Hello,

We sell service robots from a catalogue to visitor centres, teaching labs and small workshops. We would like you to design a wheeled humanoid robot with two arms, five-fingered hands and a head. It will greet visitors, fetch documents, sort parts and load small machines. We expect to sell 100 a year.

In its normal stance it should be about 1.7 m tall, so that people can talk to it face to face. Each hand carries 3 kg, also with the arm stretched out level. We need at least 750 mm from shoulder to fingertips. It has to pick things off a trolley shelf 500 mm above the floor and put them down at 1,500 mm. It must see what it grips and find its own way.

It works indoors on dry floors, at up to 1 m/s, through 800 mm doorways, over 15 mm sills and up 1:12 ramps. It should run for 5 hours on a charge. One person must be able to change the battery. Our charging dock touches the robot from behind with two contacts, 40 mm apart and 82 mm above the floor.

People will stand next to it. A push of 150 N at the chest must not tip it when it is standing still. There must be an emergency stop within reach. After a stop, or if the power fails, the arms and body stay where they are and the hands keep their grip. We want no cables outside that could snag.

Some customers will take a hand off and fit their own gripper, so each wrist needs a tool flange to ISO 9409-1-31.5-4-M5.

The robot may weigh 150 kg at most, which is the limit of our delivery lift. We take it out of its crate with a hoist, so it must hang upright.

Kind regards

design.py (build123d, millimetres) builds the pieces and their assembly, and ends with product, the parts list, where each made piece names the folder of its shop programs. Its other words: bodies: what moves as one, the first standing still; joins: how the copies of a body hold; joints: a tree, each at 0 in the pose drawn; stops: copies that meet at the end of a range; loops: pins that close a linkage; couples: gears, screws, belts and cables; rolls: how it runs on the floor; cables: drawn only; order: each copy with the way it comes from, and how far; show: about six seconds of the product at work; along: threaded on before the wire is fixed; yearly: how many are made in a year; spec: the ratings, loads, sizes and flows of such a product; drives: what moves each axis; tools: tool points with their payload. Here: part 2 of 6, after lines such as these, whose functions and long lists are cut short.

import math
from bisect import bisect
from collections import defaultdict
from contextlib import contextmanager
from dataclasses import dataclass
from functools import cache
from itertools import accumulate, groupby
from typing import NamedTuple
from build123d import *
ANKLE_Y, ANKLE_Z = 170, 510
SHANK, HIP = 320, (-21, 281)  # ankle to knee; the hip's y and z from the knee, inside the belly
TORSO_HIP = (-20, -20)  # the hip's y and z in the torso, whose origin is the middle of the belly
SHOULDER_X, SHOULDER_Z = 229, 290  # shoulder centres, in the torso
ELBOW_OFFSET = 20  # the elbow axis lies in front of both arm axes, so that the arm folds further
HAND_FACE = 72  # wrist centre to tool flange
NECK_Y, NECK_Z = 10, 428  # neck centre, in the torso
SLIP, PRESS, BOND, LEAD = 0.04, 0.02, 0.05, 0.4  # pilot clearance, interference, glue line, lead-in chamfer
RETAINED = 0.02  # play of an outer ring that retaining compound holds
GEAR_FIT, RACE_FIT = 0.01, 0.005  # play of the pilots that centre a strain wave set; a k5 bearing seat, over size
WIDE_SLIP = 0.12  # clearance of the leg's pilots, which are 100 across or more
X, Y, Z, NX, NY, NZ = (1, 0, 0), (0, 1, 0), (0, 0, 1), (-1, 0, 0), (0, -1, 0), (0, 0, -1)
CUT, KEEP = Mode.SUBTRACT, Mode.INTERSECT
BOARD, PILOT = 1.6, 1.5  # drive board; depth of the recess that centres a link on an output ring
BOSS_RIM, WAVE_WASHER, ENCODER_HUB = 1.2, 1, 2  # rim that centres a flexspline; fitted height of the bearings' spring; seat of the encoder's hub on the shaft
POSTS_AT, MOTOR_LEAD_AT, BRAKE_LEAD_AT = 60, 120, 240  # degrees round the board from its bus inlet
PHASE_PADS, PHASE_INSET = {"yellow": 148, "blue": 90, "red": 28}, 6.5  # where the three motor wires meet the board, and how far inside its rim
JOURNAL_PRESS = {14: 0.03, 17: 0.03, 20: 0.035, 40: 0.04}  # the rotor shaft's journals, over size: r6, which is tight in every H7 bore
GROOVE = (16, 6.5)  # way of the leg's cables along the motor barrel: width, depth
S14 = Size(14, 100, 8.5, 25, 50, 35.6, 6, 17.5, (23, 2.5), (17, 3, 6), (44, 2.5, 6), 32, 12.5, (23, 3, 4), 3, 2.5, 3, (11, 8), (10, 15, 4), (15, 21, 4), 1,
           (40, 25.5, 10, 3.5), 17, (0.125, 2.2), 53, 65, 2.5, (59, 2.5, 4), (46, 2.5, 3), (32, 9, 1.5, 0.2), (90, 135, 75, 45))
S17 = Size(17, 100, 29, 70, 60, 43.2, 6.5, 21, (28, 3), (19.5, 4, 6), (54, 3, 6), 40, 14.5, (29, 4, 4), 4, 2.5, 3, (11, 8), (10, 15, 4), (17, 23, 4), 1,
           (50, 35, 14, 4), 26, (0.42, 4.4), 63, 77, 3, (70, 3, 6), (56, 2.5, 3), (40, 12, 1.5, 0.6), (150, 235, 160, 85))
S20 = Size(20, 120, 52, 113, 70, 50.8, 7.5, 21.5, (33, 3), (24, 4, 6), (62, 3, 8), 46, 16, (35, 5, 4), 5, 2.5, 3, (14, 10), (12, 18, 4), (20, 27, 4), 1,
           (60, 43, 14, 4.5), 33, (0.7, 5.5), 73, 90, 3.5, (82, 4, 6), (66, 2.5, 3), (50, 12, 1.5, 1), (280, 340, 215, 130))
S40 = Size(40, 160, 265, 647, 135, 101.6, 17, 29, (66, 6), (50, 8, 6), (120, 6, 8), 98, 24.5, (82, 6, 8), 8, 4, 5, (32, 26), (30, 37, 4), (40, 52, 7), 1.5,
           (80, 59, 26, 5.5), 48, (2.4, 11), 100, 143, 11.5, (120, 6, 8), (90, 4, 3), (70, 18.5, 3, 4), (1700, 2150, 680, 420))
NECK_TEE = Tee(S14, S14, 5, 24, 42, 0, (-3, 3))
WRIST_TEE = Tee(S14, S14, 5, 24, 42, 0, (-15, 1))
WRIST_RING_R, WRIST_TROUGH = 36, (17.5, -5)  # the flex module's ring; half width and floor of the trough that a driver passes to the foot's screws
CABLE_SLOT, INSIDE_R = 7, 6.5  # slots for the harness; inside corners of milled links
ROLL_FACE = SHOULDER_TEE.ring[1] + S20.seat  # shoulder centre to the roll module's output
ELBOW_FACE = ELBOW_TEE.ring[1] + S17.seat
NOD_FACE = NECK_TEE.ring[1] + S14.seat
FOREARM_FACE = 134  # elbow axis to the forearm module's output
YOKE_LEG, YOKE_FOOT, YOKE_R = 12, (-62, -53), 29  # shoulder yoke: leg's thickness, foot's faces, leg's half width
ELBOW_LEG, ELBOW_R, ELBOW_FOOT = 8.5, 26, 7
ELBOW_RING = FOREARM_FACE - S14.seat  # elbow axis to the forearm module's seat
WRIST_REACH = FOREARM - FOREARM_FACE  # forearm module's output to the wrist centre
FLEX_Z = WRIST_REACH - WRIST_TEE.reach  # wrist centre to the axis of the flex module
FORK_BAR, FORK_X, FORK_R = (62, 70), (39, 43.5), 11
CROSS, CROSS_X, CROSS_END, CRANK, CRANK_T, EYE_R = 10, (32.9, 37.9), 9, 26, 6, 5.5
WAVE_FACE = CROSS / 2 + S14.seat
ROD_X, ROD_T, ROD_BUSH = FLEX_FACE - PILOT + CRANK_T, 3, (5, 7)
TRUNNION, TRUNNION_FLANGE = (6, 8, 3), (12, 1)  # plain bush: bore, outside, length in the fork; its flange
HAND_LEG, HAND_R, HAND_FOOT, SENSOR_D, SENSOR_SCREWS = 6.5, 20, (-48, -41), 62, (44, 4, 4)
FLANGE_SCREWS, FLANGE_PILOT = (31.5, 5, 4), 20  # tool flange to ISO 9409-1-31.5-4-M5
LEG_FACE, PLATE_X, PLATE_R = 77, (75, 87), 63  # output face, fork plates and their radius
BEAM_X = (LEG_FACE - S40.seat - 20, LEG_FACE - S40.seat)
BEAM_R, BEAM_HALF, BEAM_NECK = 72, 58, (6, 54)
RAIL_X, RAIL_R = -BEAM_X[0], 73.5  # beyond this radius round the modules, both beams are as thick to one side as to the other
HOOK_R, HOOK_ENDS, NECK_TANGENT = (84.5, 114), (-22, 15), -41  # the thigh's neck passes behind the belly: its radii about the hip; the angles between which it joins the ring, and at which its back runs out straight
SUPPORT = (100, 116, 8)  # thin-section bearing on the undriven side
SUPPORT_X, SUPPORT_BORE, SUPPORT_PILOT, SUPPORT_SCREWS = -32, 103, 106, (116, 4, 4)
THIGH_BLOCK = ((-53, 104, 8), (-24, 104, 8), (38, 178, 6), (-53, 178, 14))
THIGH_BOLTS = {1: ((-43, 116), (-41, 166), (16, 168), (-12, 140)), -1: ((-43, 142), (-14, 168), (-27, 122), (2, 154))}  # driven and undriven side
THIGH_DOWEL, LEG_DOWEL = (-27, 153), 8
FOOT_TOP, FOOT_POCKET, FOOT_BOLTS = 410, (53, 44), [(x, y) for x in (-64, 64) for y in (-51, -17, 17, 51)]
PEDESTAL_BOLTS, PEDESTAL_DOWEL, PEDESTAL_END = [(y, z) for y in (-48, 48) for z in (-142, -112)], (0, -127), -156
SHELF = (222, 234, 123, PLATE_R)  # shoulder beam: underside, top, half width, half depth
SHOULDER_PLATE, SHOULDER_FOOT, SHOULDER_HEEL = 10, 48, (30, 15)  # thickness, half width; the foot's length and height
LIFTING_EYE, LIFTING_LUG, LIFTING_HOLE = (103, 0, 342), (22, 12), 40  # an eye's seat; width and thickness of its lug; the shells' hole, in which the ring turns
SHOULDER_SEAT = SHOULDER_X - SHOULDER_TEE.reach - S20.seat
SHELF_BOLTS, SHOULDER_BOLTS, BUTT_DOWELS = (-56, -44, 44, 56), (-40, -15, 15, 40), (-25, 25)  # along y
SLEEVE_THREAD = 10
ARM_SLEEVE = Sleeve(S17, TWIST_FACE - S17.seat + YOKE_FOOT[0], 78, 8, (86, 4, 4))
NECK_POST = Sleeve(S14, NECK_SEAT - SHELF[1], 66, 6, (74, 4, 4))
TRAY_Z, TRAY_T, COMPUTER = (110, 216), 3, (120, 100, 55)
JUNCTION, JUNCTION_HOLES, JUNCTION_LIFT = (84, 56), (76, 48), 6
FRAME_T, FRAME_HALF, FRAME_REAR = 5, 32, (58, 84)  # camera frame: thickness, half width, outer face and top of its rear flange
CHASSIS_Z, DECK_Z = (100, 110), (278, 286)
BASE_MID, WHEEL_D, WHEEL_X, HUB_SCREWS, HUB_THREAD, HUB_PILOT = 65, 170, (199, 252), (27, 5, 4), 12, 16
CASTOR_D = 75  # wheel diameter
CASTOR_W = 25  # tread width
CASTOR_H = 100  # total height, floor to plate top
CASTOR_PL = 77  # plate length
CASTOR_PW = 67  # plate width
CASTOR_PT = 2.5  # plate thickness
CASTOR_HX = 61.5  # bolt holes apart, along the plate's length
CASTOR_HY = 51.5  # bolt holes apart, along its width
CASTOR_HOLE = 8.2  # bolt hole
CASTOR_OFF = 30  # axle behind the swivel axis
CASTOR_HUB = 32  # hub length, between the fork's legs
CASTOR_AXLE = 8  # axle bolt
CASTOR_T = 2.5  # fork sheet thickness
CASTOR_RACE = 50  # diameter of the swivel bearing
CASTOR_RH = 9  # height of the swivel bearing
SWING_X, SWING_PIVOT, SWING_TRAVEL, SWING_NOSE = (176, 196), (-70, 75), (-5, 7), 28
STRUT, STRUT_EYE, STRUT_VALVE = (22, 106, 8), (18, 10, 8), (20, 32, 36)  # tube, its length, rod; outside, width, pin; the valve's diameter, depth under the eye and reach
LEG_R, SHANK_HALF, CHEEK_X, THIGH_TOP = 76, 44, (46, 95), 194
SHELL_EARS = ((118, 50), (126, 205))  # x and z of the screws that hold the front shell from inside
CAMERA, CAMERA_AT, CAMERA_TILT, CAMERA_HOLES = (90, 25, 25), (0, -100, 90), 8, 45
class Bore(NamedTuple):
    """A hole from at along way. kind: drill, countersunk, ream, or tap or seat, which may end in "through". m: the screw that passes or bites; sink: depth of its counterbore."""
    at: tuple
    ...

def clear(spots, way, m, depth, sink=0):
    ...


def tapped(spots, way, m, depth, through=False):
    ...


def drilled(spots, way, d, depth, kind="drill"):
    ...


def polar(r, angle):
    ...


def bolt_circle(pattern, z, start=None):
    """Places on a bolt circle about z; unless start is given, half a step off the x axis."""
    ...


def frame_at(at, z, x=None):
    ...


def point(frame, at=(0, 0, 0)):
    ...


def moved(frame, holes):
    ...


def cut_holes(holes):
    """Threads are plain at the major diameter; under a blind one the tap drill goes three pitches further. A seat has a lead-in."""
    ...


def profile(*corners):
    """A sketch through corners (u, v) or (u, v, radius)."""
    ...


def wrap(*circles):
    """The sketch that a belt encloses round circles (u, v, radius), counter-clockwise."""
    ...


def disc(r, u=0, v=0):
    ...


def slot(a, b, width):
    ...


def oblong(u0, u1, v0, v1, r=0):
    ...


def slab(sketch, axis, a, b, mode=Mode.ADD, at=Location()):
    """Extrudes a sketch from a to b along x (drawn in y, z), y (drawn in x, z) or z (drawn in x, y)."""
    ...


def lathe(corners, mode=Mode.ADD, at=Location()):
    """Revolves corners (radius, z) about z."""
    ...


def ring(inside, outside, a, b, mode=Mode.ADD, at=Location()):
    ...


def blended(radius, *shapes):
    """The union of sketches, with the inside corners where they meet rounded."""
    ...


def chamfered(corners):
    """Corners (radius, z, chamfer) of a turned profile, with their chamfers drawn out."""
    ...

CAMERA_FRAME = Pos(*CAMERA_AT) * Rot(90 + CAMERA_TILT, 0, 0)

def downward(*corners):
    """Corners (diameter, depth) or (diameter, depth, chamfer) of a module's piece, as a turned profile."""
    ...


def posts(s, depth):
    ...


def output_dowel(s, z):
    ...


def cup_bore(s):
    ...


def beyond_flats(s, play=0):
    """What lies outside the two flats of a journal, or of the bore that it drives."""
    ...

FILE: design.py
def make_wave_generator(s):
    """Cam and flexible ball bearing."""
    outside, a, b = cup_bore(s) - 0.06, s.spline_at, s.spline_end
    with BuildPart() as wave:
        lathe(downward((s.journal, a), (outside, a, 0.3), (outside, b), (s.journal, b, 0.3)))
        slab(beyond_flats(s), "z", 0.3 - b, -a)
        ring(0.78 * outside, 0.93 * outside, -a - 1, -a, CUT)
        ring(0.78 * outside, 0.93 * outside, -b, 1 - b, CUT)
    return wave.part


def gear_housing_profile(s):
    lip = s.out_len - 2
    return downward((s.od + GEAR_FIT, lip, LEAD), (s.od + 3, lip, 0.3), (s.od + 3, s.flange_at - 0.1), (s.od, s.flange_at - 0.1), (s.od, s.spline_at, LEAD),
                    (s.teeth + 3, s.spline_at), (s.teeth + 3, s.out_len), (s.od + GEAR_FIT, s.out_len))


def gear_housing_holes(s):
    return clear(bolt_circle(s.tie_screws, -s.out_len, 0), NZ, s.tie_screws[1], s.cup)


def make_gear_housing(s):
    with BuildPart() as housing:
        lathe(gear_housing_profile(s))
        cut_holes(gear_housing_holes(s))
    return housing.part


def lip_bore(s):
    return s.bearing[1] - (s.bearing[1] - s.bearing[0]) / 4


def motor_housing_profile(s):
    """Seats for O-ring and circular spline in front, for bearing and stator behind."""
    groove, wall, barrel, shoulder = s.flange_at + 1.4, s.spline_end + 0.5, s.barrel + 0.01, LEG_FACE - SUPPORT_X
    stepped = [(s.pilot, s.seat), (s.pilot, shoulder, 0.3), (barrel, shoulder)] if s is S40 else [(barrel, s.seat)]
    return downward((s.od + 1.6, s.flange_at, 0.2), (s.flange, s.flange_at, LEAD), (s.flange, s.seat, LEAD), *stepped, (barrel, s.barrel_end, LEAD),
                    (s.stator[0] + BOND, s.barrel_end, LEAD), (s.stator[0] + BOND, s.stack_at), (s.stator[0] - 3, s.stack_at), (s.stator[0] - 3, s.wall_end),
                    (s.bearing[1] + RETAINED, s.wall_end, 0.3), (s.bearing[1] + RETAINED, s.bearing_at), (lip_bore(s), s.bearing_at), (lip_bore(s), wall), (s.teeth + 1, wall),
                    (s.teeth + 1, s.spline_end), (s.od + GEAR_FIT, s.spline_end), (s.od + GEAR_FIT, groove, 0.2), (s.od + 1.6, groove))


def tie_thread(s):
    return s.floor if s is S40 else s.stack_at - s.spline_end - 3


def motor_housing_holes(s):
    return (tapped(bolt_circle(s.tie_screws, -s.spline_end, 0), NZ, s.tie_screws[1], tie_thread(s), s is S40)
            + tapped(bolt_circle(s.mount_screws, -s.seat), Z, s.mount_screws[1], s.mount_thread, True)
            + tapped(posts(s, s.barrel_end), Z, s.post_screws[1], 2.8 * s.post_screws[1]))


def make_motor_housing(s):
    with BuildPart() as housing:
        lathe(motor_housing_profile(s))
        if s is S40:
            slab(slot((0, -s.seat - 2 - GROOVE[0] / 2), (0, -s.barrel_end), GROOVE[0]), "x", s.barrel / 2 - GROOVE[1], s.barrel, CUT)
        cut_holes(motor_housing_holes(s))
    return housing.part


def make_stator(s):
    outside, bore, _, turns = s.stator
    a, b = s.stack_at, s.stack_end
    with BuildPart() as stator:
        lathe(downward((bore, a), (bore + 1, a), (bore + 1, a - turns, 1), (outside - 4, a - turns, 1), (outside - 4, a), (outside, a), (outside, b), (outside - 4, b),
                       (outside - 4, b + turns, 1), (bore + 1, b + turns, 1), (bore + 1, b), (bore, b)))
    return stator.part


def make_rotor(s):
    with BuildPart() as rotor:
        lathe(downward((s.rotor_bore, s.stack_at), (s.stator[1] - 1, s.stack_at), (s.stator[1] - 1, s.stack_end), (s.rotor_bore, s.stack_end, 0.3)))
    return rotor.part


def rotor_shaft_seats(s):
    """The ground seats of wave generator, both bearings and brake hub: diameter, and the depths at which each begins and ends."""
    journal, race = s.journal + JOURNAL_PRESS[s.n], s.bearing[0] + RACE_FIT
    return (journal, s.spline_at, s.spline_end), (race, s.spline_end, s.wall_end), (race, s.rear_at, s.plate_end + 0.5), (journal, s.plate_end + 0.5, s.shaft_end)


def rotor_shaft_profile(s, stock=0):
    """From the front: wave generator, bearing, rotor against its collar, bearing, brake hub, encoder ring. stock: on the diameter of the ground seats."""
    *_, (race, _, _), (journal, _, end) = rotor_shaft_seats(s)
    bore, journal, race = s.shaft_bore, journal + stock, race + stock
    shoulder, collar = s.bearing[0] + (s.bearing[1] - s.bearing[0]) / 4, s.rotor_bore + 2
    return downward((bore, s.spline_at), (journal, s.spline_at, 0.3), (journal, s.spline_end), (race, s.spline_end, 0.2), (race, s.wall_end), (shoulder, s.wall_end), (shoulder, s.wall_end + 1),
                    (collar, s.wall_end + 1), (collar, s.stack_at), (s.rotor_bore - BOND, s.stack_at), (s.rotor_bore - BOND, s.stack_end + 0.5), (shoulder, s.stack_end + 2), (shoulder, s.rear_at),
                    (race, s.rear_at), (race, s.plate_end + 0.5, 0.2), (journal, s.plate_end + 0.5), (journal, end, 0.3), (bore, end))


def make_rotor_shaft(s):
    """The journals' press fits centre wave generator and brake hub; their flats carry the torque."""
    front, *_, rear = rotor_shaft_seats(s)
    with BuildPart() as shaft:
        lathe(rotor_shaft_profile(s))
        for _, begin, end in (front, rear):
            slab(beyond_flats(s, SLIP), "z", -end, -begin, CUT)
    return shaft.part


def rear_plate_profile(s):
    spigot, floor = s.stator[0] + BOND - SLIP, s.plate_end - s.lip
    return downward((s.bearing[1] + RETAINED, s.plate_at, 0.3), (spigot, s.plate_at, LEAD), (spigot, s.barrel_end), (s.board_d, s.barrel_end), (s.board_d, s.plate_end, LEAD),
                    (lip_bore(s), s.plate_end), (lip_bore(s), floor), (s.bearing[1] + RETAINED, floor))


def lead_ways(s):
    """Where the motor's wires pass the rear plate: in the leg, each has a hole of its own."""
    return [polar(s.lead_r, MOTOR_LEAD_AT + a) for a in ((10, 0, -10) if s is S40 else (0,))]


def rear_plate_holes(s):
    return (clear(posts(s, s.plate_end), Z, s.post_screws[1], s.plate_end - s.barrel_end)
            + drilled([(*p, -s.plate_end) for p in lead_ways(s)], Z, s.lead_hole, s.plate_end - s.plate_at))


def make_rear_plate(s):
    with BuildPart() as plate:
        lathe(rear_plate_profile(s))
        if s is S40:
            slab(oblong(s.barrel / 2 - GROOVE[1], s.barrel, -GROOVE[0] / 2, GROOVE[0] / 2, 3.5), "z", -s.plate_end, -s.barrel_end, CUT)
        cut_holes(rear_plate_holes(s))
    return plate.part


def make_brake_body(s):
    """Pressure plate, armature, springs and coil, with three ears."""
    d, length, ear, _ = s.brake
    a, bore, lining = s.plate_end, s.journal + 4, s.plate_end + 0.25 * length
    with BuildPart() as brake:
        for x, y, _ in posts(s, 0):
            slab(slot((x / 2, y / 2), (x, y), 2.2 * s.post_screws[1]), "z", -a - ear, -a)
        slab(disc(d / 2), "z", -s.brake_end, -a)
        lathe(downward((0, a), (bore, a), (bore, lining - 0.8), (d - 3, lining - 0.8), (d - 3, lining + 0.8), (bore, lining + 0.8), (bore, s.brake_end), (0, s.brake_end)), CUT)
        cut_holes(clear(posts(s, a), NZ, s.post_screws[1], ear))
    return brake.part


def make_wave_washer(s):
    """Presses the rear bearing's outer ring, which slides in its seat. Three waves, drawn as fitted."""
    outside, t, low = s.bearing[1] - 0.3, 0.25, s.lip - s.plate_end
    inside = outside - (s.bearing[1] - s.bearing[0]) / 2.5
    with BuildPart() as washer:
        for k in range(6):
            level = low + k % 2 * (WAVE_WASHER - t)
            with BuildSketch(Plane.XZ.rotated((0, 0, 60 * k))):
                with Locations((inside / 2, level)):
                    Rectangle((outside - inside) / 2, t, align=Align.MIN)
            revolve(axis=Axis.Z, revolution_arc=20)
        ramps = [[Plane.XZ.rotated((0, 0, 60 * k + 20 + 10 * j)) * Pos(inside / 2, low + (WAVE_WASHER - t) * abs(k % 2 - j / 4)) for j in range(5)] for k in range(6)]
        for ramp in ramps:
            loft([place * oblong(0, (outside - inside) / 2, 0, t) for place in ramp])
    return washer.part


def make_brake_disc(s):
    hub, lining, end = s.journal + 3, s.plate_end + 0.25 * s.brake[1], s.shaft_end - ENCODER_HUB - 0.1
    with BuildPart() as brake:
        lathe(downward((s.journal, s.plate_end + 0.5, 0.2), (hub, s.plate_end + 0.5), (hub, lining - 0.75), (s.brake[0] - 4, lining - 0.75), (s.brake[0] - 4, lining + 0.75),
                       (hub, lining + 0.75), (hub, end), (s.journal, end)))
        slab(beyond_flats(s), "z", -end, -s.plate_end - 0.7)
    return brake.part


def make_motor_ring(s):
    """The encoder's outer track. Its hub stops on the rotor shaft's end, and is the seat of the cable sleeve's bearing."""
    a, hub, bore, seat, lip = s.brake_end, s.journal + 3, s.journal + JOURNAL_PRESS[s.n] + RETAINED, s.tail[1] + RETAINED, s.tail[1] - 2
    with BuildPart() as track:
        lathe(downward((bore, s.shaft_end - ENCODER_HUB, 0.2), (hub, s.shaft_end - ENCODER_HUB), (hub, a + 0.4), (hub + 10, a + 0.4), (hub + 10, a + 3), (hub + 4, a + 3), (hub + 4, s.tail_end),
                       (seat, s.tail_end, 0.2), (seat, s.tail_at - 0.2), (lip, s.tail_at - 0.2), (lip, s.shaft_end), (bore, s.shaft_end)))
    return track.part


def make_output_track(s):
    """The encoder's inner track. It slides on the cable sleeve until it meets the bearing's inner ring, and retaining compound holds it."""
    a, bore = s.brake_end, s.tail[0] + GEAR_FIT + RETAINED
    with BuildPart() as track:
        lathe(downward((bore, s.tail_end, 0.2), (bore + 1.5, s.tail_end), (bore + 1.5, a + 1.8), (s.journal + 6, a + 1.8), (s.journal + 6, a + 3.2), (bore, a + 3.2)))
    return track.part


def make_encoder_reader(s):
    with BuildPart() as reader:
        ring(s.tail[0] + 3, s.journal + 13, -s.board_at, 0.9 - s.board_at)
    return reader.part


def board_holes(s):
    """The board lies in a frame of its own, turned over about x, with its parts to the rear."""
    return [Bore((x, -y, BOARD), NZ, s.post_screws[1] + 0.25, BOARD, "drill", s.post_screws[1]) for x, y, _ in posts(s, 0)]


def phase_holes(s):
    """For the leg motors' 1.5 mm2 wires."""
    return drilled([(*polar(s.board_d / 2 - PHASE_INSET, -angle), BOARD) for angle in PHASE_PADS.values()], NZ, 1.8, BOARD) if s is S40 else []


def make_drive_board(s):
    with BuildPart() as board:
        ring(s.tail[0] + 1, s.board_d, 0, BOARD)
        cut_holes(board_holes(s) + phase_holes(s))
    return board.part


def cable_sleeve_profile(s):
    """Its front shoulder stops on the output ring; the rear one places the bearing, and with it the encoder's ring."""
    (outside, bore), seat, end = s.tube, s.tail[0], s.board_at + 0.5
    return downward((bore, 0.5, 0.3), (seat, 0.5, 0.3), (seat, s.out_len), (outside, s.out_len), (outside, s.tail_at), (seat + GEAR_FIT, s.tail_at), (seat + GEAR_FIT, end, 0.3), (bore, end, 0.3))


def make_cable_sleeve(s):
    with BuildPart() as sleeve:
        lathe(cable_sleeve_profile(s))
    return sleeve.part


def mount_holes(s, ring_t):
    """Through the ring of the link that holds a module, in the module's frame."""
    return clear(bolt_circle(s.mount_screws, -s.seat - ring_t), Z, s.mount_screws[1], ring_t)


def output_holes(s, thick, sink=0):
    """Through the link that an output carries, in the output's frame."""
    return clear(bolt_circle(s.out_screws, thick), NZ, s.out_screws[1], thick, sink)


def on_output(s, frame, thick, sink=0, recess=PILOT):
    """The recess, screw holes and dowel hole that put a link on an output."""
    dowel = s.dowel + 0.5 if thick > s.dowel + 3 else thick
    return moved(frame, drilled([(0, 0, -recess)], Z, s.out_d + SLIP, recess, "seat") + output_holes(s, thick, sink) + drilled(output_dowel(s, 0), Z, s.dowel, dowel, "ream"))


def in_ring(s, frame, ring_t):
    """The bore and screw holes that put a module in a link."""
    return moved(frame, drilled([(0, 0, -s.seat)], NZ, s.pilot + (WIDE_SLIP if s is S40 else SLIP), ring_t, "seat through") + mount_holes(s, ring_t))


def flange_holes(s, angles):
    """The mounting holes at these angles, from the flange's front, where covers are screwed on."""
    return tapped([(*polar(s.mount_screws[0] / 2, a), -s.flange_at) for a in angles], NZ, s.mount_screws[1], 2.2 * s.mount_screws[1])


# ================================================================ Arm and neck links
def tee_module(t, side=1):
    """Frame of the module that a tee holds; its bus inlet looks at the tee's foot."""
    return frame_at((side * (t.ring[1] + t.above.seat), t.offset, t.reach), (side, 0, 0), (0, -t.offset, -t.reach))


def ring_thickness(t):
    return t.ring[1] - t.ring[0]


def tee_outline(t):
    r = t.foot_r
    flats = t is NECK_TEE  # the collar is screwed to them
    return wrap((-r, -PILOT, 0), (r, -PILOT, 0), *[(r, t.foot + 2, 0)] * flats, (t.offset, t.reach, t.above.flange / 2), *[(-r, t.foot + 2, 0)] * (flats or t.offset > 0))


def collar_holes():
    return [h for s in (1, -1) for h in tapped([(0, s * NECK_TEE.foot_r, NECK_TEE.foot / 2)], (0, -s, 0), 2.5, 6)]


def tee_holes(t):
    return on_output(t.below, Location(), t.foot) + in_ring(t.above, tee_module(t), ring_thickness(t)) + (collar_holes() if t is NECK_TEE else [])


def slot_top(t):
    return t.foot + (9 if t.above is S14 else 10.5)


def tee_body(t, outline):
    """A round foot and a web; the slot in both leads the cable out of the hollow shaft."""
    with BuildPart() as tee:
        slab(blended(INSIDE_R, disc(t.foot_r), oblong(*t.ring, -80, 80)), "z", -PILOT, t.foot)
        slab(oblong(*t.ring, -80, 80), "z", t.foot, 3 * t.reach)
        slab(outline, "x", -50, 50, KEEP)
        slab(slot((-10, 0), (10, 0), CABLE_SLOT), "z", -PILOT, slot_top(t), CUT)
    return tee.part


def make_tee(t):
    with BuildPart() as tee:
        add(tee_body(t, tee_outline(t)))
        cut_holes(tee_holes(t))
    return tee.part


ROLL_OUTPUT = frame_at((0, -ROLL_FACE, 0), NY, Z)
YOKE_Y = (PILOT - ROLL_FACE - YOKE_LEG, PILOT - ROLL_FACE)


def band(sleeve):
    return 2 * sleeve.screws[0] - sleeve.bore


def yoke_foot_holes():
    return clear(bolt_circle(ARM_SLEEVE.screws, YOKE_FOOT[1]), NZ, ARM_SLEEVE.screws[1], YOKE_FOOT[1] - YOKE_FOOT[0])


def shoulder_cap_holes():
    return tapped([(x, band(ARM_SLEEVE) / 2, sum(YOKE_FOOT) / 2) for x in (-13, 13)], NY, 3, 8)


def shoulder_yoke_holes():
    return on_output(S20, ROLL_OUTPUT, YOKE_LEG - PILOT, 5) + yoke_foot_holes() + shoulder_cap_holes()


def make_shoulder_yoke():
    r, (under, top), (outer, inner) = band(ARM_SLEEVE) / 2, YOKE_FOOT, YOKE_Y
    with BuildPart() as yoke:
        slab(profile((outer, YOKE_R), (outer, -32, 20), (-r, under), (r, under), (r, top), (-38, top, INSIDE_R), (inner, -38, INSIDE_R), (inner, YOKE_R)), "x", -r, r)
        slab(blended(INSIDE_R, slot((0, 0), (0, -100), 2 * YOKE_R), oblong(-2 * r, 2 * r, -150, top)), "y", outer, r, KEEP)
        slab(blended(INSIDE_R, disc(r), oblong(-YOKE_R, YOKE_R, outer, 0), oblong(-20, 20, 10, r)), "z", under, YOKE_R, KEEP)
        slab(disc((ARM_SLEEVE.bore - SLIP) / 2), "z", under - 2, under)
        slab(disc(28), "z", under - 2, top, CUT)
        slab(slot((0, 0), (0, -46), CABLE_SLOT), "y", outer, -36, CUT)
        cut_holes(shoulder_yoke_holes())
    return yoke.part


def sleeve_module(sleeve):
    return Pos(0, 0, -sleeve.module.seat) * Rot(180, 0, 0)


def sleeve_profile(sleeve):
    bore, wall, rim, barrel, end = sleeve.bore / 2, sleeve.bore / 2 + 2, band(sleeve) / 2, (sleeve.module.barrel + SLIP) / 2, sleeve.length
    return chamfered([(barrel, 0, LEAD), (wall, 0, LEAD), (wall, end - 20), (rim, end - 14), (rim, end, LEAD), (bore, end, LEAD), (bore, sleeve.ring), (barrel, sleeve.ring)])


def arm_cover_holes():
    return [h for a in (120, 240) for h in tapped([(*polar(ARM_SLEEVE.bore / 2 + 2, a), ARM_SLEEVE.ring / 2)], (*polar(-1, a), 0), 3, 6)]


def sleeve_holes(sleeve):
    return (moved(sleeve_module(sleeve), [h._replace(at=(*h.at[:2], -sleeve.module.seat), way=NZ) for h in mount_holes(sleeve.module, sleeve.ring)])
            + tapped(bolt_circle(sleeve.screws, sleeve.length), NZ, sleeve.screws[1], SLEEVE_THREAD) + (arm_cover_holes() if sleeve is ARM_SLEEVE else []))


def make_sleeve(sleeve):
    with BuildPart() as tube:
        lathe(sleeve_profile(sleeve))
        cut_holes(sleeve_holes(sleeve))
    return tube.part


def elbow_output(side):
    return frame_at((side * ELBOW_FACE, 0, 0), (side, 0, 0), (0, 0, side))


def forearm_module(side):
    return frame_at((0, ELBOW_OFFSET, -FOREARM_FACE), NZ, (side, 0, 0))


def elbow_cover_holes():
    return tapped([(x, ELBOW_OFFSET + 38, ELBOW_FOOT / 2 - ELBOW_RING) for x in (-8, 8)], NY, 3, 7)


def elbow_yoke_holes(side):
    return on_output(S17, elbow_output(side), ELBOW_LEG - PILOT, 2.5) + in_ring(S14, forearm_module(side), ELBOW_FOOT) + elbow_cover_holes()


def make_elbow_yoke(side):
    inner, under, top, y = ELBOW_FACE - PILOT, -ELBOW_RING, ELBOW_FOOT - ELBOW_RING, ELBOW_OFFSET
    with BuildPart() as yoke:
        slab(wrap((0, 0, ELBOW_R), (y - 20, top + 14, 0), (y + 20, top + 14, 0)), "x", 27, 60)
        slab(oblong(y - 20, y + 20, top, top + 14), "x", 27, 60)
        slab(blended(INSIDE_R, disc(S14.flange / 2, 0, y), oblong(0, 60, y - 20, y + 20), oblong(-14, 14, y, y + 38)), "z", under, top)
        slab(profile((inner + ELBOW_LEG, ELBOW_R), (inner, ELBOW_R), (inner, -36, 20), (32, top, INSIDE_R), (-40, top), (-40, under), (41, under), (inner + ELBOW_LEG, -36, 30)), "y", -40, 70, KEEP)
        slab(slot((0, 0), (0, -44), CABLE_SLOT), "x", 40, 60, CUT)
        if side < 0:
            mirror(about=Plane.YZ, mode=Mode.REPLACE)
        cut_holes(elbow_yoke_holes(side))
    return yoke.part


WRIST_FRAME = frame_at((0, 0, WRIST_REACH), NZ, X)  # the wrist frame's own place, from the wrist centre
BAR = (WRIST_REACH - FORK_BAR[1], WRIST_REACH - FORK_BAR[0])


def forearm_cover_holes():
    return tapped([(x, -WRIST_TEE.foot_r, sum(BAR) / 2) for x in (-20, 20)], Y, 3, 8)


def wrist_frame_holes():
    """With the seats of the trunnion bushes, and holes that a driver passes to the foot's screws."""
    return (tee_holes(WRIST_TEE) + forearm_cover_holes() + drilled(bolt_circle(S14.out_screws, BAR[1]), NZ, 6, BAR[1] - BAR[0])
            + [h for s in (1, -1) for h in drilled([(s * FORK_X[1], 0, WRIST_REACH)], (-s, 0, 0), TRUNNION[1] - PRESS, FORK_X[1] - FORK_X[0], "ream")])


def make_wrist_frame():
    """Two deep rails beside the flex module carry the fork."""
    t, (inner, outer), end = WRIST_TEE, FORK_X, WRIST_REACH + FORK_R
    r, (trough, floor) = t.foot_r, WRIST_TROUGH
    with BuildPart() as frame:
        slab(profile((-r, BAR[0]), (r, BAR[0]), (r, BAR[1]), (FORK_R, BAR[1] + 26, 30), (FORK_R, WRIST_REACH), (-FORK_R, WRIST_REACH), (-FORK_R, BAR[1] + 26, 30), (-r, BAR[1])), "x", -outer, outer)
        slab(disc(FORK_R, 0, WRIST_REACH), "x", -outer, outer)
        slab(oblong(-inner, inner, BAR[1], end + 20, INSIDE_R), "y", -r, r, CUT)
        add(tee_body(t, wrap((-r, -PILOT, 0), (r, -PILOT, 0), (0, t.reach, WRIST_RING_R), (r, BAR[0], 0), (-r, BAR[0], 0), (0, t.reach, WRIST_RING_R))))
        slab(oblong(-trough, trough, t.foot, BAR[0], INSIDE_R), "x", t.ring[0], floor, CUT)
        cut_holes(wrist_frame_holes())
    return frame.part


WAVE_MODULE = frame_at((0, -WAVE_FACE, 0), NY, NX)


def trunnion_holes(s):
    return drilled([(s * CROSS_X[1], 0, 0)], (-s, 0, 0), TRUNNION[0], 9, "ream")


def cross_holes():
    return in_ring(S14, WAVE_MODULE, CROSS) + trunnion_holes(1) + trunnion_holes(-1) + tapped([(ROD_X, CRANK, 0)], NX, 3, 7)


def make_wrist_cross():
    r, end = S14.flange / 2, CROSS_X[1]
    with BuildPart() as cross:
        slab(wrap((end, -CROSS_END, 0), (end, CROSS_END, 0), (0, 0, r), (-end, CROSS_END, 0), (-end, -CROSS_END, 0), (0, 0, r)), "y", -CROSS / 2, CROSS / 2)
        slab(wrap((0, -CROSS_END, 0), (CRANK / 2, -CROSS_END, 0), (CRANK, 0, EYE_R), (CRANK / 2, CROSS_END, 0), (0, CROSS_END, 0)), "x", *CROSS_X)
        slab(disc(EYE_R, CRANK), "x", end, ROD_X)
        cut_holes(cross_holes())
    return cross.part


def crank_holes():
    return on_output(S14, Location(), CRANK_T - PILOT) + tapped([(CRANK, 0, CRANK_T - PILOT)], NZ, 3, CRANK_T, True)


def make_crank():
    with BuildPart() as crank:
        slab(wrap((0, 0, S14.out_d / 2 + 3), (CRANK, 0, EYE_R)), "z", -PILOT, CRANK_T - PILOT)
        cut_holes(crank_holes())
    return crank.part


def rod_holes():
    return drilled([(x, 0, ROD_T) for x in (0, FLEX_Z)], NZ, ROD_BUSH[1] - PRESS, ROD_T, "ream")


def make_wrist_rod():
    with BuildPart() as rod:
        slab(blended(4, disc(EYE_R), oblong(0, FLEX_Z, -3.5, 3.5), disc(EYE_R, FLEX_Z)), "z", 0, ROD_T)
        cut_holes(rod_holes())
    return rod.part


WAVE_OUTPUT = frame_at((0, -WAVE_FACE, 0), NY, Z)
HAND_Y = (PILOT - WAVE_FACE - HAND_LEG, PILOT - WAVE_FACE)


def sensor_holes():
    return clear(bolt_circle(SENSOR_SCREWS, HAND_FOOT[1]), NZ, SENSOR_SCREWS[1], HAND_FOOT[1] - HAND_FOOT[0])


def wrist_cap_holes():
    return [h for s in (1, -1) for h in tapped([(s * HAND_R, sum(HAND_Y) / 2, -14)], (-s, 0, 0), 2.5, 6)]


def tool_bracket_holes():
    return (on_output(S14, WAVE_OUTPUT, HAND_LEG - PILOT) + sensor_holes() + wrist_cap_holes()
            + drilled([(0, 0, HAND_FOOT[0])], Z, FLANGE_PILOT, HAND_FOOT[1] - HAND_FOOT[0], "seat through"))


def make_tool_bracket():
    """Carries a hand, or the head."""
    with BuildPart() as bracket:
        slab(wrap((0, 0, HAND_R), (-HAND_R, HAND_FOOT[0], 0), (HAND_R, HAND_FOOT[0], 0)), "y", *HAND_Y)
        slab(blended(INSIDE_R, disc(SENSOR_D / 2), oblong(-HAND_R, HAND_R, HAND_Y[0], 0)), "z", *HAND_FOOT)
        slab(slot((0, 0), (0, -33), CABLE_SLOT), "y", *HAND_Y, CUT)
        cut_holes(tool_bracket_holes())
    return bracket.part


def force_sensor_threads():
    return tapped(bolt_circle(SENSOR_SCREWS, HAND_FOOT[0]), NZ, SENSOR_SCREWS[1], 8, True) + tapped(bolt_circle(FLANGE_SCREWS, -HAND_FACE), Z, FLANGE_SCREWS[1], 9, True)


def flange_dowel():
    return drilled([(0, -FLANGE_SCREWS[0] / 2, -HAND_FACE)], Z, 5, 6, "ream")


def make_force_sensor():
    r, pilot, top, face = SENSOR_D / 2, FLANGE_PILOT / 2, HAND_FOOT[0], -HAND_FACE
    with BuildPart() as sensor:
        lathe(chamfered([(5, top + 2, 2.5), (pilot - SLIP / 2, top + 2, LEAD), (pilot - SLIP / 2, top), (r, top, 0.5), (r, face + 7), (r - 1, face + 7), (r - 1, face + 6), (r, face + 6), (r, face, 1),
                         (pilot, face, LEAD), (pilot, face + 3), (5, face + 3)]))
        cut_holes(force_sensor_threads() + flange_dowel())
    return sensor.part


# ================================================================ Leg
def leg_module(z=0, towards=0):
    """Frame of a leg module on the axis at height z. Its cable leaves at towards, in degrees from the top toward +y."""
    return Pos(0, 0, z) * Rot(-towards, 0, 0) * frame_at((LEG_FACE, 0, 0), X, Z)


ANKLE_MODULE, KNEE_MODULE, HIP_MODULE = leg_module(), leg_module(SHANK, 180), Pos(0, HIP[0]) * leg_module(HIP[1], 45)
FORK_AXIS = dict(pedestal=Location(), thigh=Location(), torso=Pos(0, *TORSO_HIP))
FORK_OUTPUT = dict(pedestal=leg_module(0, 180), thigh=leg_module(0, 25), torso=FORK_AXIS["torso"] * leg_module())
SUPPORT_AT = {fork: axis * frame_at((-PLATE_X[0], 0, 0), X, Z) for fork, axis in FORK_AXIS.items()}
FORK_CLAMPS = {fork: frame_at((PLATE_X[0], *spot), NX, Y) for fork, spot in (("thigh", (40, 112)), ("torso", (TORSO_HIP[0], 80)))}  # they hold the cables beyond knee and hip
PLATE_T, BEAM_T = PLATE_X[1] - PLATE_X[0], BEAM_X[1] - BEAM_X[0]


def fork_outline(fork):
    if fork == "thigh":
        return wrap((0, 0, PLATE_R), (PLATE_R - 27, THIGH_TOP - 40, 27), (27 - PLATE_R, THIGH_TOP - 40, 27))
    if fork == "torso":
        return blended(20, wrap((*TORSO_HIP, PLATE_R), (PLATE_R, 30, 0), (PLATE_R, SHELF[0], 0), (0, SHELF[0], 0)), oblong(-PLATE_R, PLATE_R, 30, SHELF[0]), oblong(-PLATE_R, 0, 0, 30))
    return wrap((0, 0, PLATE_R), (8 - PLATE_R, PEDESTAL_END + 8, 8), (PLATE_R - 8, PEDESTAL_END + 8, 8))


def fork_bolts(fork, side):
    spots = PEDESTAL_BOLTS if fork == "pedestal" else THIGH_BOLTS[side]
    return clear([(side * PLATE_X[1], y, z) for y, z in spots], (-side, 0, 0), 8, PLATE_T, 7 if fork == "thigh" else 4)


def leg_dowel(x, spot, way, depth=9):
    return drilled([(x, *spot)], (way, 0, 0), LEG_DOWEL, depth, "ream")


def support_screws(fork):
    return moved(SUPPORT_AT[fork], clear(bolt_circle(SUPPORT_SCREWS, -PLATE_T), Z, SUPPORT_SCREWS[1], PLATE_T, 4.2))


def edge_holes(side, y, heights):
    """Tapped into the front or rear edge of a fork plate."""
    return tapped([(side * sum(PLATE_X) / 2, y, z) for z in heights], (0, -math.copysign(1, y), 0), 4, 10)


COVER_SCREWS = dict(pedestal=(-70, -128), thigh=(78, 135), torso=(45, 108, 150, 195))  # heights on the fork plates
TRAY_SCREWS = (TRAY_Z[0] + 10, TRAY_Z[1] - 22)


def butt_holes(x, z, way, bolts, m, depth):
    """Threads and dowel holes in an edge that stands against the shoulder beam."""
    return tapped([(x, y, z) for y in bolts], way, m, depth) + butt_dowels(x, z, way)


def butt_dowels(x, z, way):
    return drilled([(x, y, z) for y in BUTT_DOWELS], way, 5, 6.5, "ream")


def fork_plate_holes(fork, side):
    if side > 0:
        holes = on_output(S40, FORK_OUTPUT[fork], PLATE_X[1] - LEG_FACE, 4, LEG_FACE - PLATE_X[0])
        holes += under(FORK_CLAMPS[fork], clamp_holes(), PLATE_T) if fork in FORK_CLAMPS else []
    else:
        holes = drilled([point(SUPPORT_AT[fork])], NX, SUPPORT_PILOT, PLATE_T, "seat through") + support_screws(fork)
    if fork == "torso":
        return (holes + butt_holes(side * sum(PLATE_X) / 2, SHELF[0], NZ, SHELF_BOLTS, 6, 15) + edge_holes(side, -PLATE_R, TRAY_SCREWS)
                + edge_holes(side, PLATE_R, COVER_SCREWS["torso"]))
    return (holes + fork_bolts(fork, side) + leg_dowel(side * PLATE_X[0], PEDESTAL_DOWEL if fork == "pedestal" else THIGH_DOWEL, side, PLATE_T)
            + edge_holes(side, PLATE_R, COVER_SCREWS[fork]))


def make_fork_plate(fork, side):
    """The driven plate (side 1) has a slot for the cable; the other carries the support ring."""
    with BuildPart() as plate:
        slab(fork_outline(fork), "x", *sorted(side * x for x in PLATE_X))
        if side > 0:
            slab(slot((0, 0), (88, 0), GROOVE[0]), "z", -5, PLATE_T, CUT, FORK_OUTPUT[fork])
        if fork == "torso":
            slab(oblong(-42, 42, 112 if side > 0 else 80, 195, 15), "x", -PLATE_X[1], PLATE_X[1], CUT)
        cut_holes(fork_plate_holes(fork, side))
    return plate.part


def support_ring_profile():
    """The bearing's outer ring slides in, and stays clear of the floor."""
    floor = SUPPORT_X + PLATE_X[0] - SUPPORT[2] - 0.5
    bore, pilot, seat, end = SUPPORT_BORE / 2, (SUPPORT_PILOT - WIDE_SLIP) / 2, (SUPPORT[1] + RETAINED) / 2, SUPPORT_X + PLATE_X[0]
    return chamfered([(bore, -3), (pilot, -3, LEAD), (pilot, 0), (PLATE_R, 0, LEAD), (PLATE_R, end, LEAD), (seat, end, LEAD), (seat, floor),
                      (seat - 2, floor), (seat - 2, 16), (bore, 13)])


def support_ring_holes():
    return tapped(bolt_circle(SUPPORT_SCREWS, 0), Z, SUPPORT_SCREWS[1], 10)


def make_support_ring():
    with BuildPart() as support:
        lathe(support_ring_profile())
        cut_holes(support_ring_holes())
    return support.part


def cable_channel(frame, length):
    """A channel in a beam's undriven face, from a module's barrel outward."""
    slab(slot((40, 0), (length, 0), GROOVE[0]), "z", -S40.seat - BEAM_T, -S40.seat - 6, CUT, frame)


def shank_cover_holes():
    return tapped([(sum(BEAM_X) / 2, BEAM_HALF, z) for z in (100, SHANK - 100)], NY, 4, 10)


def shank_beam_holes():
    return in_ring(S40, ANKLE_MODULE, BEAM_T) + in_ring(S40, KNEE_MODULE, BEAM_T) + shank_cover_holes()


def make_shank_beam():
    """Two rings, and two deep rails that keep the body from swaying sideways."""
    with BuildPart() as beam:
        slab(blended(40, disc(BEAM_R), oblong(-BEAM_HALF, BEAM_HALF, 0, SHANK), disc(BEAM_R, 0, SHANK)), "x", BEAM_X[0], RAIL_X)
        slab(oblong(-42, 42, 84, SHANK - 84, 20), "x", BEAM_X[0], RAIL_X, CUT)
        for z in (0, SHANK):
            slab(disc(RAIL_R, 0, z), "x", BEAM_X[1], RAIL_X, CUT)
            slab(oblong(-100, 100, z - 48, z + 48), "x", BEAM_X[1], RAIL_X, CUT)
        for frame in (ANKLE_MODULE, KNEE_MODULE):
            cable_channel(frame, 95)
        cut_holes(shank_beam_holes())
    return beam.part


def round_hip(r, angle):
    """y and z in the thigh; the angle counts from the rear upward."""
    y, z = polar(r, angle)
    return HIP[0] + y, HIP[1] + z


def pelvis_cover_holes():
    return tapped([(BEAM_X[0], *round_hip(100, a)) for a in (-30, 5)], X, 3, 8)


def thigh_beam_holes():
    sides = [h for s in (1, -1) for h in tapped([(s * RAIL_X, *p) for p in THIGH_BOLTS[s]], (-s, 0, 0), 8, BEAM_T) + leg_dowel(s * RAIL_X, THIGH_DOWEL, -s)]
    return in_ring(S40, HIP_MODULE, BEAM_T) + sides + pelvis_cover_holes()

def thigh_beam_outline():
    (inner, outer), (low, high), front, (*_, top) = HOOK_R, HOOK_ENDS, BEAM_NECK[0], THIGH_BLOCK
    root, tangent = -math.degrees(math.acos((front - HIP[0]) / inner)), NECK_TANGENT
    with BuildSketch() as outline:
        with BuildLine():
            Polyline(round_hip(inner, root), (front, top[1]), top[:2], THIGH_BLOCK[0][:2], THIGH_BLOCK[1][:2], round_hip(outer, tangent))
            ThreePointArc(round_hip(outer, tangent), round_hip(outer, 0), round_hip(outer, high))
            Line(round_hip(outer, high), round_hip(BEAM_R, high))
            ThreePointArc(round_hip(BEAM_R, high), round_hip(BEAM_R, 180), round_hip(BEAM_R, low))
            ThreePointArc(round_hip(BEAM_R, low), Vector(round_hip((BEAM_R + inner) / 2, low)) + polar((inner - BEAM_R) / 2, low + 90), round_hip(inner, low))
            ThreePointArc(round_hip(inner, low), round_hip(inner, (low + root) / 2), round_hip(inner, root))
        make_face()
        for y, z, r in (top, *THIGH_BLOCK[:2], (front, top[1], 10), (*round_hip(outer, high), 10), (*round_hip(BEAM_R, high), INSIDE_R + 2)):
            fillet(outline.vertices().sort_by_distance((y, z, 0))[0], r)
    return outline.sketch


def make_thigh_beam():
    """Its neck hooks round to the hip from behind, so that the belly stays closed and bows down into the hook."""
    with BuildPart() as beam:
        slab(thigh_beam_outline(), "x", BEAM_X[0], RAIL_X)
        slab(disc(RAIL_R + 4, *HIP), "x", BEAM_X[1], RAIL_X, CUT)
        cable_channel(HIP_MODULE, BEAM_R + 10)
        cut_holes(thigh_beam_holes())
    return beam.part


def thigh_block_faces(side):
    return sorted((side * RAIL_X, side * PLATE_X[0]))


def thigh_block_holes(side):
    a, b = thigh_block_faces(side)
    return clear([(b, *p) for p in THIGH_BOLTS[side]], NX, 8, b - a) + leg_dowel(a, THIGH_DOWEL, 1) + leg_dowel(b, THIGH_DOWEL, -1)


def make_thigh_block(side):
    with BuildPart() as block:
        slab(profile(*THIGH_BLOCK), "x", *thigh_block_faces(side))
        cut_holes(thigh_block_holes(side))
    return block.part


FOOT_Z = (DECK_Z[1] - ANKLE_Z, FOOT_TOP - ANKLE_Z)


def foot_dowels(z, way, depth):
    return drilled([(s * FOOT_BOLTS[0][0], 0, z) for s in (1, -1)], way, LEG_DOWEL, depth, "ream")


def ankle_bracket_holes():
    sides = [h for s in (1, -1) for h in tapped([(s * PLATE_X[0], *p) for p in PEDESTAL_BOLTS], (-s, 0, 0), 8, 20) + leg_dowel(s * PLATE_X[0], PEDESTAL_DOWEL, -s)]
    return sides + tapped([(*p, FOOT_Z[0]) for p in FOOT_BOLTS], Z, 10, 24) + foot_dowels(FOOT_Z[0], Z, 9)


def make_ankle_bracket():
    with BuildPart() as bracket:
        slab(oblong(-PLATE_X[0], PLATE_X[0], -PLATE_R, PLATE_R, 3), "z", *FOOT_Z)
        slab(oblong(-FOOT_POCKET[0], FOOT_POCKET[0], -FOOT_POCKET[1], FOOT_POCKET[1], 22), "z", *FOOT_Z, CUT)
        cut_holes(ankle_bracket_holes())
    return bracket.part


# ================================================================ Torso frame
SHOULDER_MID, HEEL_MID = SHOULDER_SEAT - SHOULDER_PLATE / 2, SHOULDER_SEAT - SHOULDER_HEEL[0] + SHOULDER_PLATE / 2  # the two rows of bolts
SHELF_T = SHELF[1] - SHELF[0]


def shelf_bolts():
    return clear([(s * sum(PLATE_X) / 2, y, SHELF[1]) for s in (1, -1) for y in SHELF_BOLTS], NZ, 6, SHELF_T)


def shoulder_bolts(side):
    return clear([(side * x, y, SHELF[0]) for x in (SHOULDER_MID, HEEL_MID) for y in SHOULDER_BOLTS], Z, 5, SHELF_T)


def post_bolts():
    return moved(Pos(0, NECK_Y), clear(bolt_circle(NECK_POST.screws, SHELF[0]), Z, NECK_POST.screws[1], SHELF_T))


def shoulder_beam_holes():
    dowel_holes = [h._replace(depth=SHELF_T) for s in (1, -1) for x in (sum(PLATE_X) / 2, SHOULDER_MID) for h in butt_dowels(s * x, SHELF[1], NZ)]
    return shelf_bolts() + shoulder_bolts(1) + shoulder_bolts(-1) + post_bolts() + dowel_holes


def make_shoulder_beam():
    under, top, x, y = SHELF
    with BuildPart() as beam:
        slab(profile(*[(s * u, s * v, 8) for s in (1, -1) for u, v in ((x, -SHOULDER_FOOT), (x, SHOULDER_FOOT), (PLATE_X[1] + 3, y), (-PLATE_X[1] - 3, y))]), "z", under, top)
        slab(disc((NECK_POST.bore - SLIP) / 2, 0, NECK_Y), "z", top, top + 2)
        slab(disc(26, 0, NECK_Y), "z", under, top + 2, CUT)
        for s in (1, -1):
            slab(slot((s * 57, -38), (s * 57, 38), 22), "z", under, top, CUT)
        cut_holes(shoulder_beam_holes())
    return beam.part


PITCH_MODULE = frame_at((SHOULDER_SEAT + S20.seat, 0, SHOULDER_Z), X, NZ)


def lifting_thread():
    return tapped([LIFTING_EYE], NZ, 8, LIFTING_LUG[1], True)


def shoulder_plate_holes():
    return (in_ring(S20, PITCH_MODULE, SHOULDER_PLATE) + butt_holes(SHOULDER_MID, SHELF[1], Z, SHOULDER_BOLTS, 5, SHOULDER_HEEL[1])
            + tapped([(HEEL_MID, y, SHELF[1]) for y in SHOULDER_BOLTS], Z, 5, SHOULDER_HEEL[1], True) + lifting_thread())


def make_shoulder_plate():
    """An angle, whose foot two rows of bolts hold down. The lug over its ring takes a lifting eye."""
    (length, height), (wide, thick), top, ring_ = SHOULDER_HEEL, LIFTING_LUG, LIFTING_EYE[2], (0, SHOULDER_Z, S20.flange / 2)
    with BuildPart() as plate:
        slab(wrap((-SHOULDER_FOOT, SHELF[1], 0), (SHOULDER_FOOT, SHELF[1], 0), ring_, (wide / 2, top, 0), (-wide / 2, top, 0), ring_), "x", SHOULDER_SEAT - length, SHOULDER_SEAT)
        slab(oblong(-60, 60, SHELF[1] + height, NECK_Z) - oblong(-wide / 2, wide / 2, top - thick, top), "x", SHOULDER_SEAT - length, SHOULDER_SEAT - SHOULDER_PLATE, CUT)
        cut_holes(shoulder_plate_holes())
    return plate.part


TRAY = frame_at((0, -PLATE_R, sum(TRAY_Z) / 2), NY, X)  # z looks forward
TRAY_H = TRAY_Z[1] - TRAY_Z[0]


def corners(size, z):
    return [(x * size[0] / 2, y * size[1] / 2, z) for y in (-1, 1) for x in (-1, 1)]


def tray_screws():
    return clear([(s * sum(PLATE_X) / 2, z - sum(TRAY_Z) / 2, TRAY_T) for s in (1, -1) for z in TRAY_SCREWS], NZ, 4, TRAY_T)


def computer_screws():
    return clear(corners((COMPUTER[0] - 14, COMPUTER[1] - 14), TRAY_T), NZ, 4, TRAY_T)


def ear_screws(z=0):
    return clear([(s * x, height - sum(TRAY_Z) / 2, z) for s in (1, -1) for x, height in SHELL_EARS], Z, 2.9, TRAY_T)


def computer_tray_holes():
    return ear_screws() + tray_screws() + computer_screws() + tapped(corners(JUNCTION_HOLES, TRAY_T), NZ, 3, TRAY_T, True)


def make_computer_tray():
    """Its four arms carry the front shell."""
    arms = [slot((math.copysign(80, x), math.copysign(TRAY_H / 2 - 11, y)), (x, y), 14) for x, y, _ in (h.at for h in ear_screws())]
    with BuildPart() as tray:
        slab(blended(3, oblong(-PLATE_X[1] - 2, PLATE_X[1] + 2, -TRAY_H / 2, TRAY_H / 2), *arms), "z", 0, TRAY_T)
        slab(oblong(-26, 26, -32, 32, 8), "z", 0, TRAY_T, CUT)
        cut_holes(computer_tray_holes())
    return tray.part


def computer_threads():
    return tapped([(*h.at[:2], 0) for h in computer_screws()], NZ, 4, 8, True)


def make_computer():
    w, h, d = COMPUTER
    with BuildPart() as computer:
        slab(oblong(-w / 2, w / 2, -h / 2, h / 2, 5), "z", -d, 0)
        with Locations((0, 0, -d)), GridLocations(9, 0, 11, 1):
            Box(5, h, 28, mode=CUT)
        cut_holes(computer_threads())
    return computer.part


def junction_holes():
    return [Bore(at, NZ, 3.2, BOARD, "drill", 3) for at in corners(JUNCTION_HOLES, BOARD)]


def make_junction_board():
    with BuildPart() as board:
        slab(oblong(-JUNCTION[0] / 2, JUNCTION[0] / 2, -JUNCTION[1] / 2, JUNCTION[1] / 2, 3), "z", 0, BOARD)
        cut_holes(junction_holes())
    return board.part


# ================================================================ Head frame
HEAD_BRACKET = frame_at((0, 0, 0), NZ, NY) * Pos(0, WAVE_FACE - NOD_FACE)
FRAME_Z, FRAME_BEND, FRAME_TOP = -HAND_FOOT[0], 6.5, 12  # the flange ends FRAME_TOP above the camera's middle


def camera_screws():
    return moved(CAMERA_FRAME, clear([(s * CAMERA_HOLES / 2, 0, -CAMERA[2] - FRAME_T) for s in (1, -1)], Z, 3, FRAME_T))


def head_shell_holes(side):
    return tapped([(side * 20, FRAME_REAR[0], z) for z in (FRAME_REAR[1] - 18, FRAME_REAR[1] - 6)], NY, 3, FRAME_T, True)


def camera_frame_holes():
    base = moved(HEAD_BRACKET, tapped(bolt_circle(SENSOR_SCREWS, HAND_FOOT[0]), NZ, SENSOR_SCREWS[1], FRAME_T, True) + drilled([(0, 0, HAND_FOOT[0])], NZ, FLANGE_PILOT, FRAME_T))
    return base + camera_screws() + head_shell_holes(1) + head_shell_holes(-1)


def camera_frame_face(depth):
    """The frame's section, depth inside its outer face: front end, the two bends, rear end."""
    _, y, z = point(CAMERA_FRAME, (0, FRAME_TOP, -CAMERA[2] - depth))
    floor, radius = FRAME_Z + depth, FRAME_BEND + FRAME_T - depth
    return [(y, z), (y + (z - floor) * math.tan(math.radians(CAMERA_TILT)), floor, radius), (FRAME_REAR[0] - depth, floor, radius), (FRAME_REAR[0] - depth, FRAME_REAR[1])]


def make_camera_frame():
    with BuildPart() as frame:
        slab(profile(*camera_frame_face(0), *camera_frame_face(FRAME_T)[::-1]), "x", -FRAME_HALF, FRAME_HALF)
        cut_holes(camera_frame_holes())
    return frame.part


def camera_threads():
    return tapped([(s * CAMERA_HOLES / 2, 0, -CAMERA[2]) for s in (1, -1)], Z, 3, 5, True)


def camera_outline(grow=0):
    x = (CAMERA[0] - CAMERA[1]) / 2
    return slot((-x, 0), (x, 0), CAMERA[1] + 2 * grow)


def make_camera_body():
    with BuildPart() as camera:
        slab(camera_outline(), "z", -CAMERA[2], 0)
        slab(camera_outline(-1.6), "z", -2, 0, CUT)
        cut_holes(camera_threads())
    return camera.part


def make_camera_face():
    with BuildPart() as face:
        slab(camera_outline(-1.6), "z", -2, -0.3)
        for x, r in ((-32.5, 4), (-12, 5), (17.5, 4), (32.5, 3.5)):
            slab(disc(r, x), "z", -1.2, 0, CUT)
    return face.part


# ================================================================ Base
CHASSIS_T, DECK_T = CHASSIS_Z[1] - CHASSIS_Z[0], DECK_Z[1] - DECK_Z[0]
SWING_MID, AXLE_Z, PIVOT_BLOCK = sum(SWING_X) / 2, WHEEL_D / 2, (26, 44, 56)  # the block's thickness, length and lower end
STRUT_X, STRUT_GRIP = SWING_X[0] - (STRUT_EYE[1] + 0.25) / 2, STRUT_EYE[1] + 0.25  # the strut's middle; the shoulder of its pins
STRUT_BLOCK, STRUT_BOLTS = (136, 22), (148, 13)  # its inner face and half length; x of its two bolts, and y from the strut


def castor_frame(spot):
    """Of the plate, which lies across the robot."""
    return Pos(*spot, CHASSIS_Z[0])


def castor_holes():
    return [Bore(at, Z, CASTOR_HOLE, CASTOR_PT, "drill", 8) for at in corners((CASTOR_HX, CASTOR_HY), -CASTOR_PT)]


def make_castor_plate():
    with BuildPart() as plate:
        with Locations((0, 0, -CASTOR_PT / 2)):
            Box(CASTOR_PL, CASTOR_PW, CASTOR_PT)
        fillet(plate.edges().filter_by(Axis.Z), 2.5 * CASTOR_PT)
        with GridLocations(CASTOR_HX, CASTOR_HY, 2, 2):
            Hole(CASTOR_HOLE / 2)
        with Locations((0, 0, -CASTOR_PT)):  # upper ball race
            Cone(0.36 * CASTOR_RACE, 0.46 * CASTOR_RACE, 0.45 * CASTOR_RH, rotation=(180, 0, 0), align=(Align.CENTER, Align.CENTER, Align.MIN))
        floor = CASTOR_PT + CASTOR_RH + CASTOR_T
        with Locations((0, 0, -floor / 2 - 0.2)):  # king pin, riveted under the fork
            Cylinder(CASTOR_AXLE / 2 + 1, floor + 0.4 - CASTOR_PT)
        with Locations((0, 0, -floor - 0.2)):
            Cone(0.8 * CASTOR_AXLE + 1, 0.6 * CASTOR_AXLE, 0.3 * CASTOR_AXLE, rotation=(180, 0, 0), align=(Align.CENTER, Align.CENTER, Align.MIN))
        Cylinder(0.8 * CASTOR_AXLE, CASTOR_PT, mode=Mode.SUBTRACT)  # the pin's head lies sunk in the plate
    return plate.part


def make_castor_fork():
    top, axle = -CASTOR_PT - CASTOR_RH, CASTOR_D / 2 - CASTOR_H
    with BuildPart() as fork:
        with BuildSketch(Plane.YZ):  # bent sheet: a crown and two legs
            with Locations((0, top - CASTOR_H)):
                RectangleRounded(CASTOR_HUB + 2 * CASTOR_T, 2 * CASTOR_H, 2.5 * CASTOR_T)
                RectangleRounded(CASTOR_HUB, 2 * CASTOR_H - 2 * CASTOR_T, 1.5 * CASTOR_T, mode=Mode.SUBTRACT)
        extrude(amount=2 * CASTOR_D, both=True)
        with BuildSketch(Plane.XZ):  # outline from the side
            with Locations((-CASTOR_OFF, axle)):
                Circle(1.3 * CASTOR_AXLE)
            with Locations((0, top - CASTOR_RH / 2)):
                Rectangle(CASTOR_RACE, CASTOR_RH)
            make_hull()
        extrude(amount=CASTOR_D, both=True, mode=Mode.INTERSECT)
        with Locations((0, 0, top)):  # lower ball race
            Cone(CASTOR_RACE / 2, 0.46 * CASTOR_RACE, 0.5 * CASTOR_RH, align=(Align.CENTER, Align.CENTER, Align.MIN))
        with Locations((0, 0, top)):
            Cylinder(CASTOR_AXLE / 2 + 1.1, 3 * CASTOR_RH, mode=Mode.SUBTRACT)
        with Locations(Location((-CASTOR_OFF, 0, axle), (90, 0, 0))):
            Cylinder(CASTOR_AXLE / 2, CASTOR_HUB + 2 * CASTOR_T + 1.6 * CASTOR_AXLE)
        for side in (-1, 1):  # bolt head and nut
            with BuildSketch(Plane((-CASTOR_OFF, side * (CASTOR_HUB / 2 + CASTOR_T), axle), (1, 0, 0), (0, side, 0))):
                RegularPolygon(0.8 * CASTOR_AXLE, 6, major_radius=False)
            extrude(amount=0.65 * CASTOR_AXLE)
    return fork.part


def make_castor_wheel():
    with BuildPart() as wheel:
        with Locations(Location((-CASTOR_OFF, 0, CASTOR_D / 2 - CASTOR_H), (90, 0, 0))):
            Cylinder(CASTOR_D / 2, CASTOR_W)
        fillet(wheel.edges().filter_by(GeomType.CIRCLE), 0.16 * CASTOR_W)
        for side in (-1, 1):
            with Locations(Location((-CASTOR_OFF, side * CASTOR_W / 2, CASTOR_D / 2 - CASTOR_H), (90, 0, 0))):
                Cylinder(0.38 * CASTOR_D, 0.06 * CASTOR_W, mode=Mode.SUBTRACT)  # the rim lies in from the tread
                Cylinder(0.33 * CASTOR_D, 0.6 * CASTOR_W, mode=Mode.SUBTRACT)
        with Locations(Location((-CASTOR_OFF, 0, CASTOR_D / 2 - CASTOR_H), (90, 0, 0))):
            Cylinder(0.9 * CASTOR_AXLE + 2, CASTOR_HUB - 0.4)
            Cylinder(CASTOR_AXLE / 2 + 0.1, 2 * CASTOR_HUB, mode=Mode.SUBTRACT)
    return wheel.part
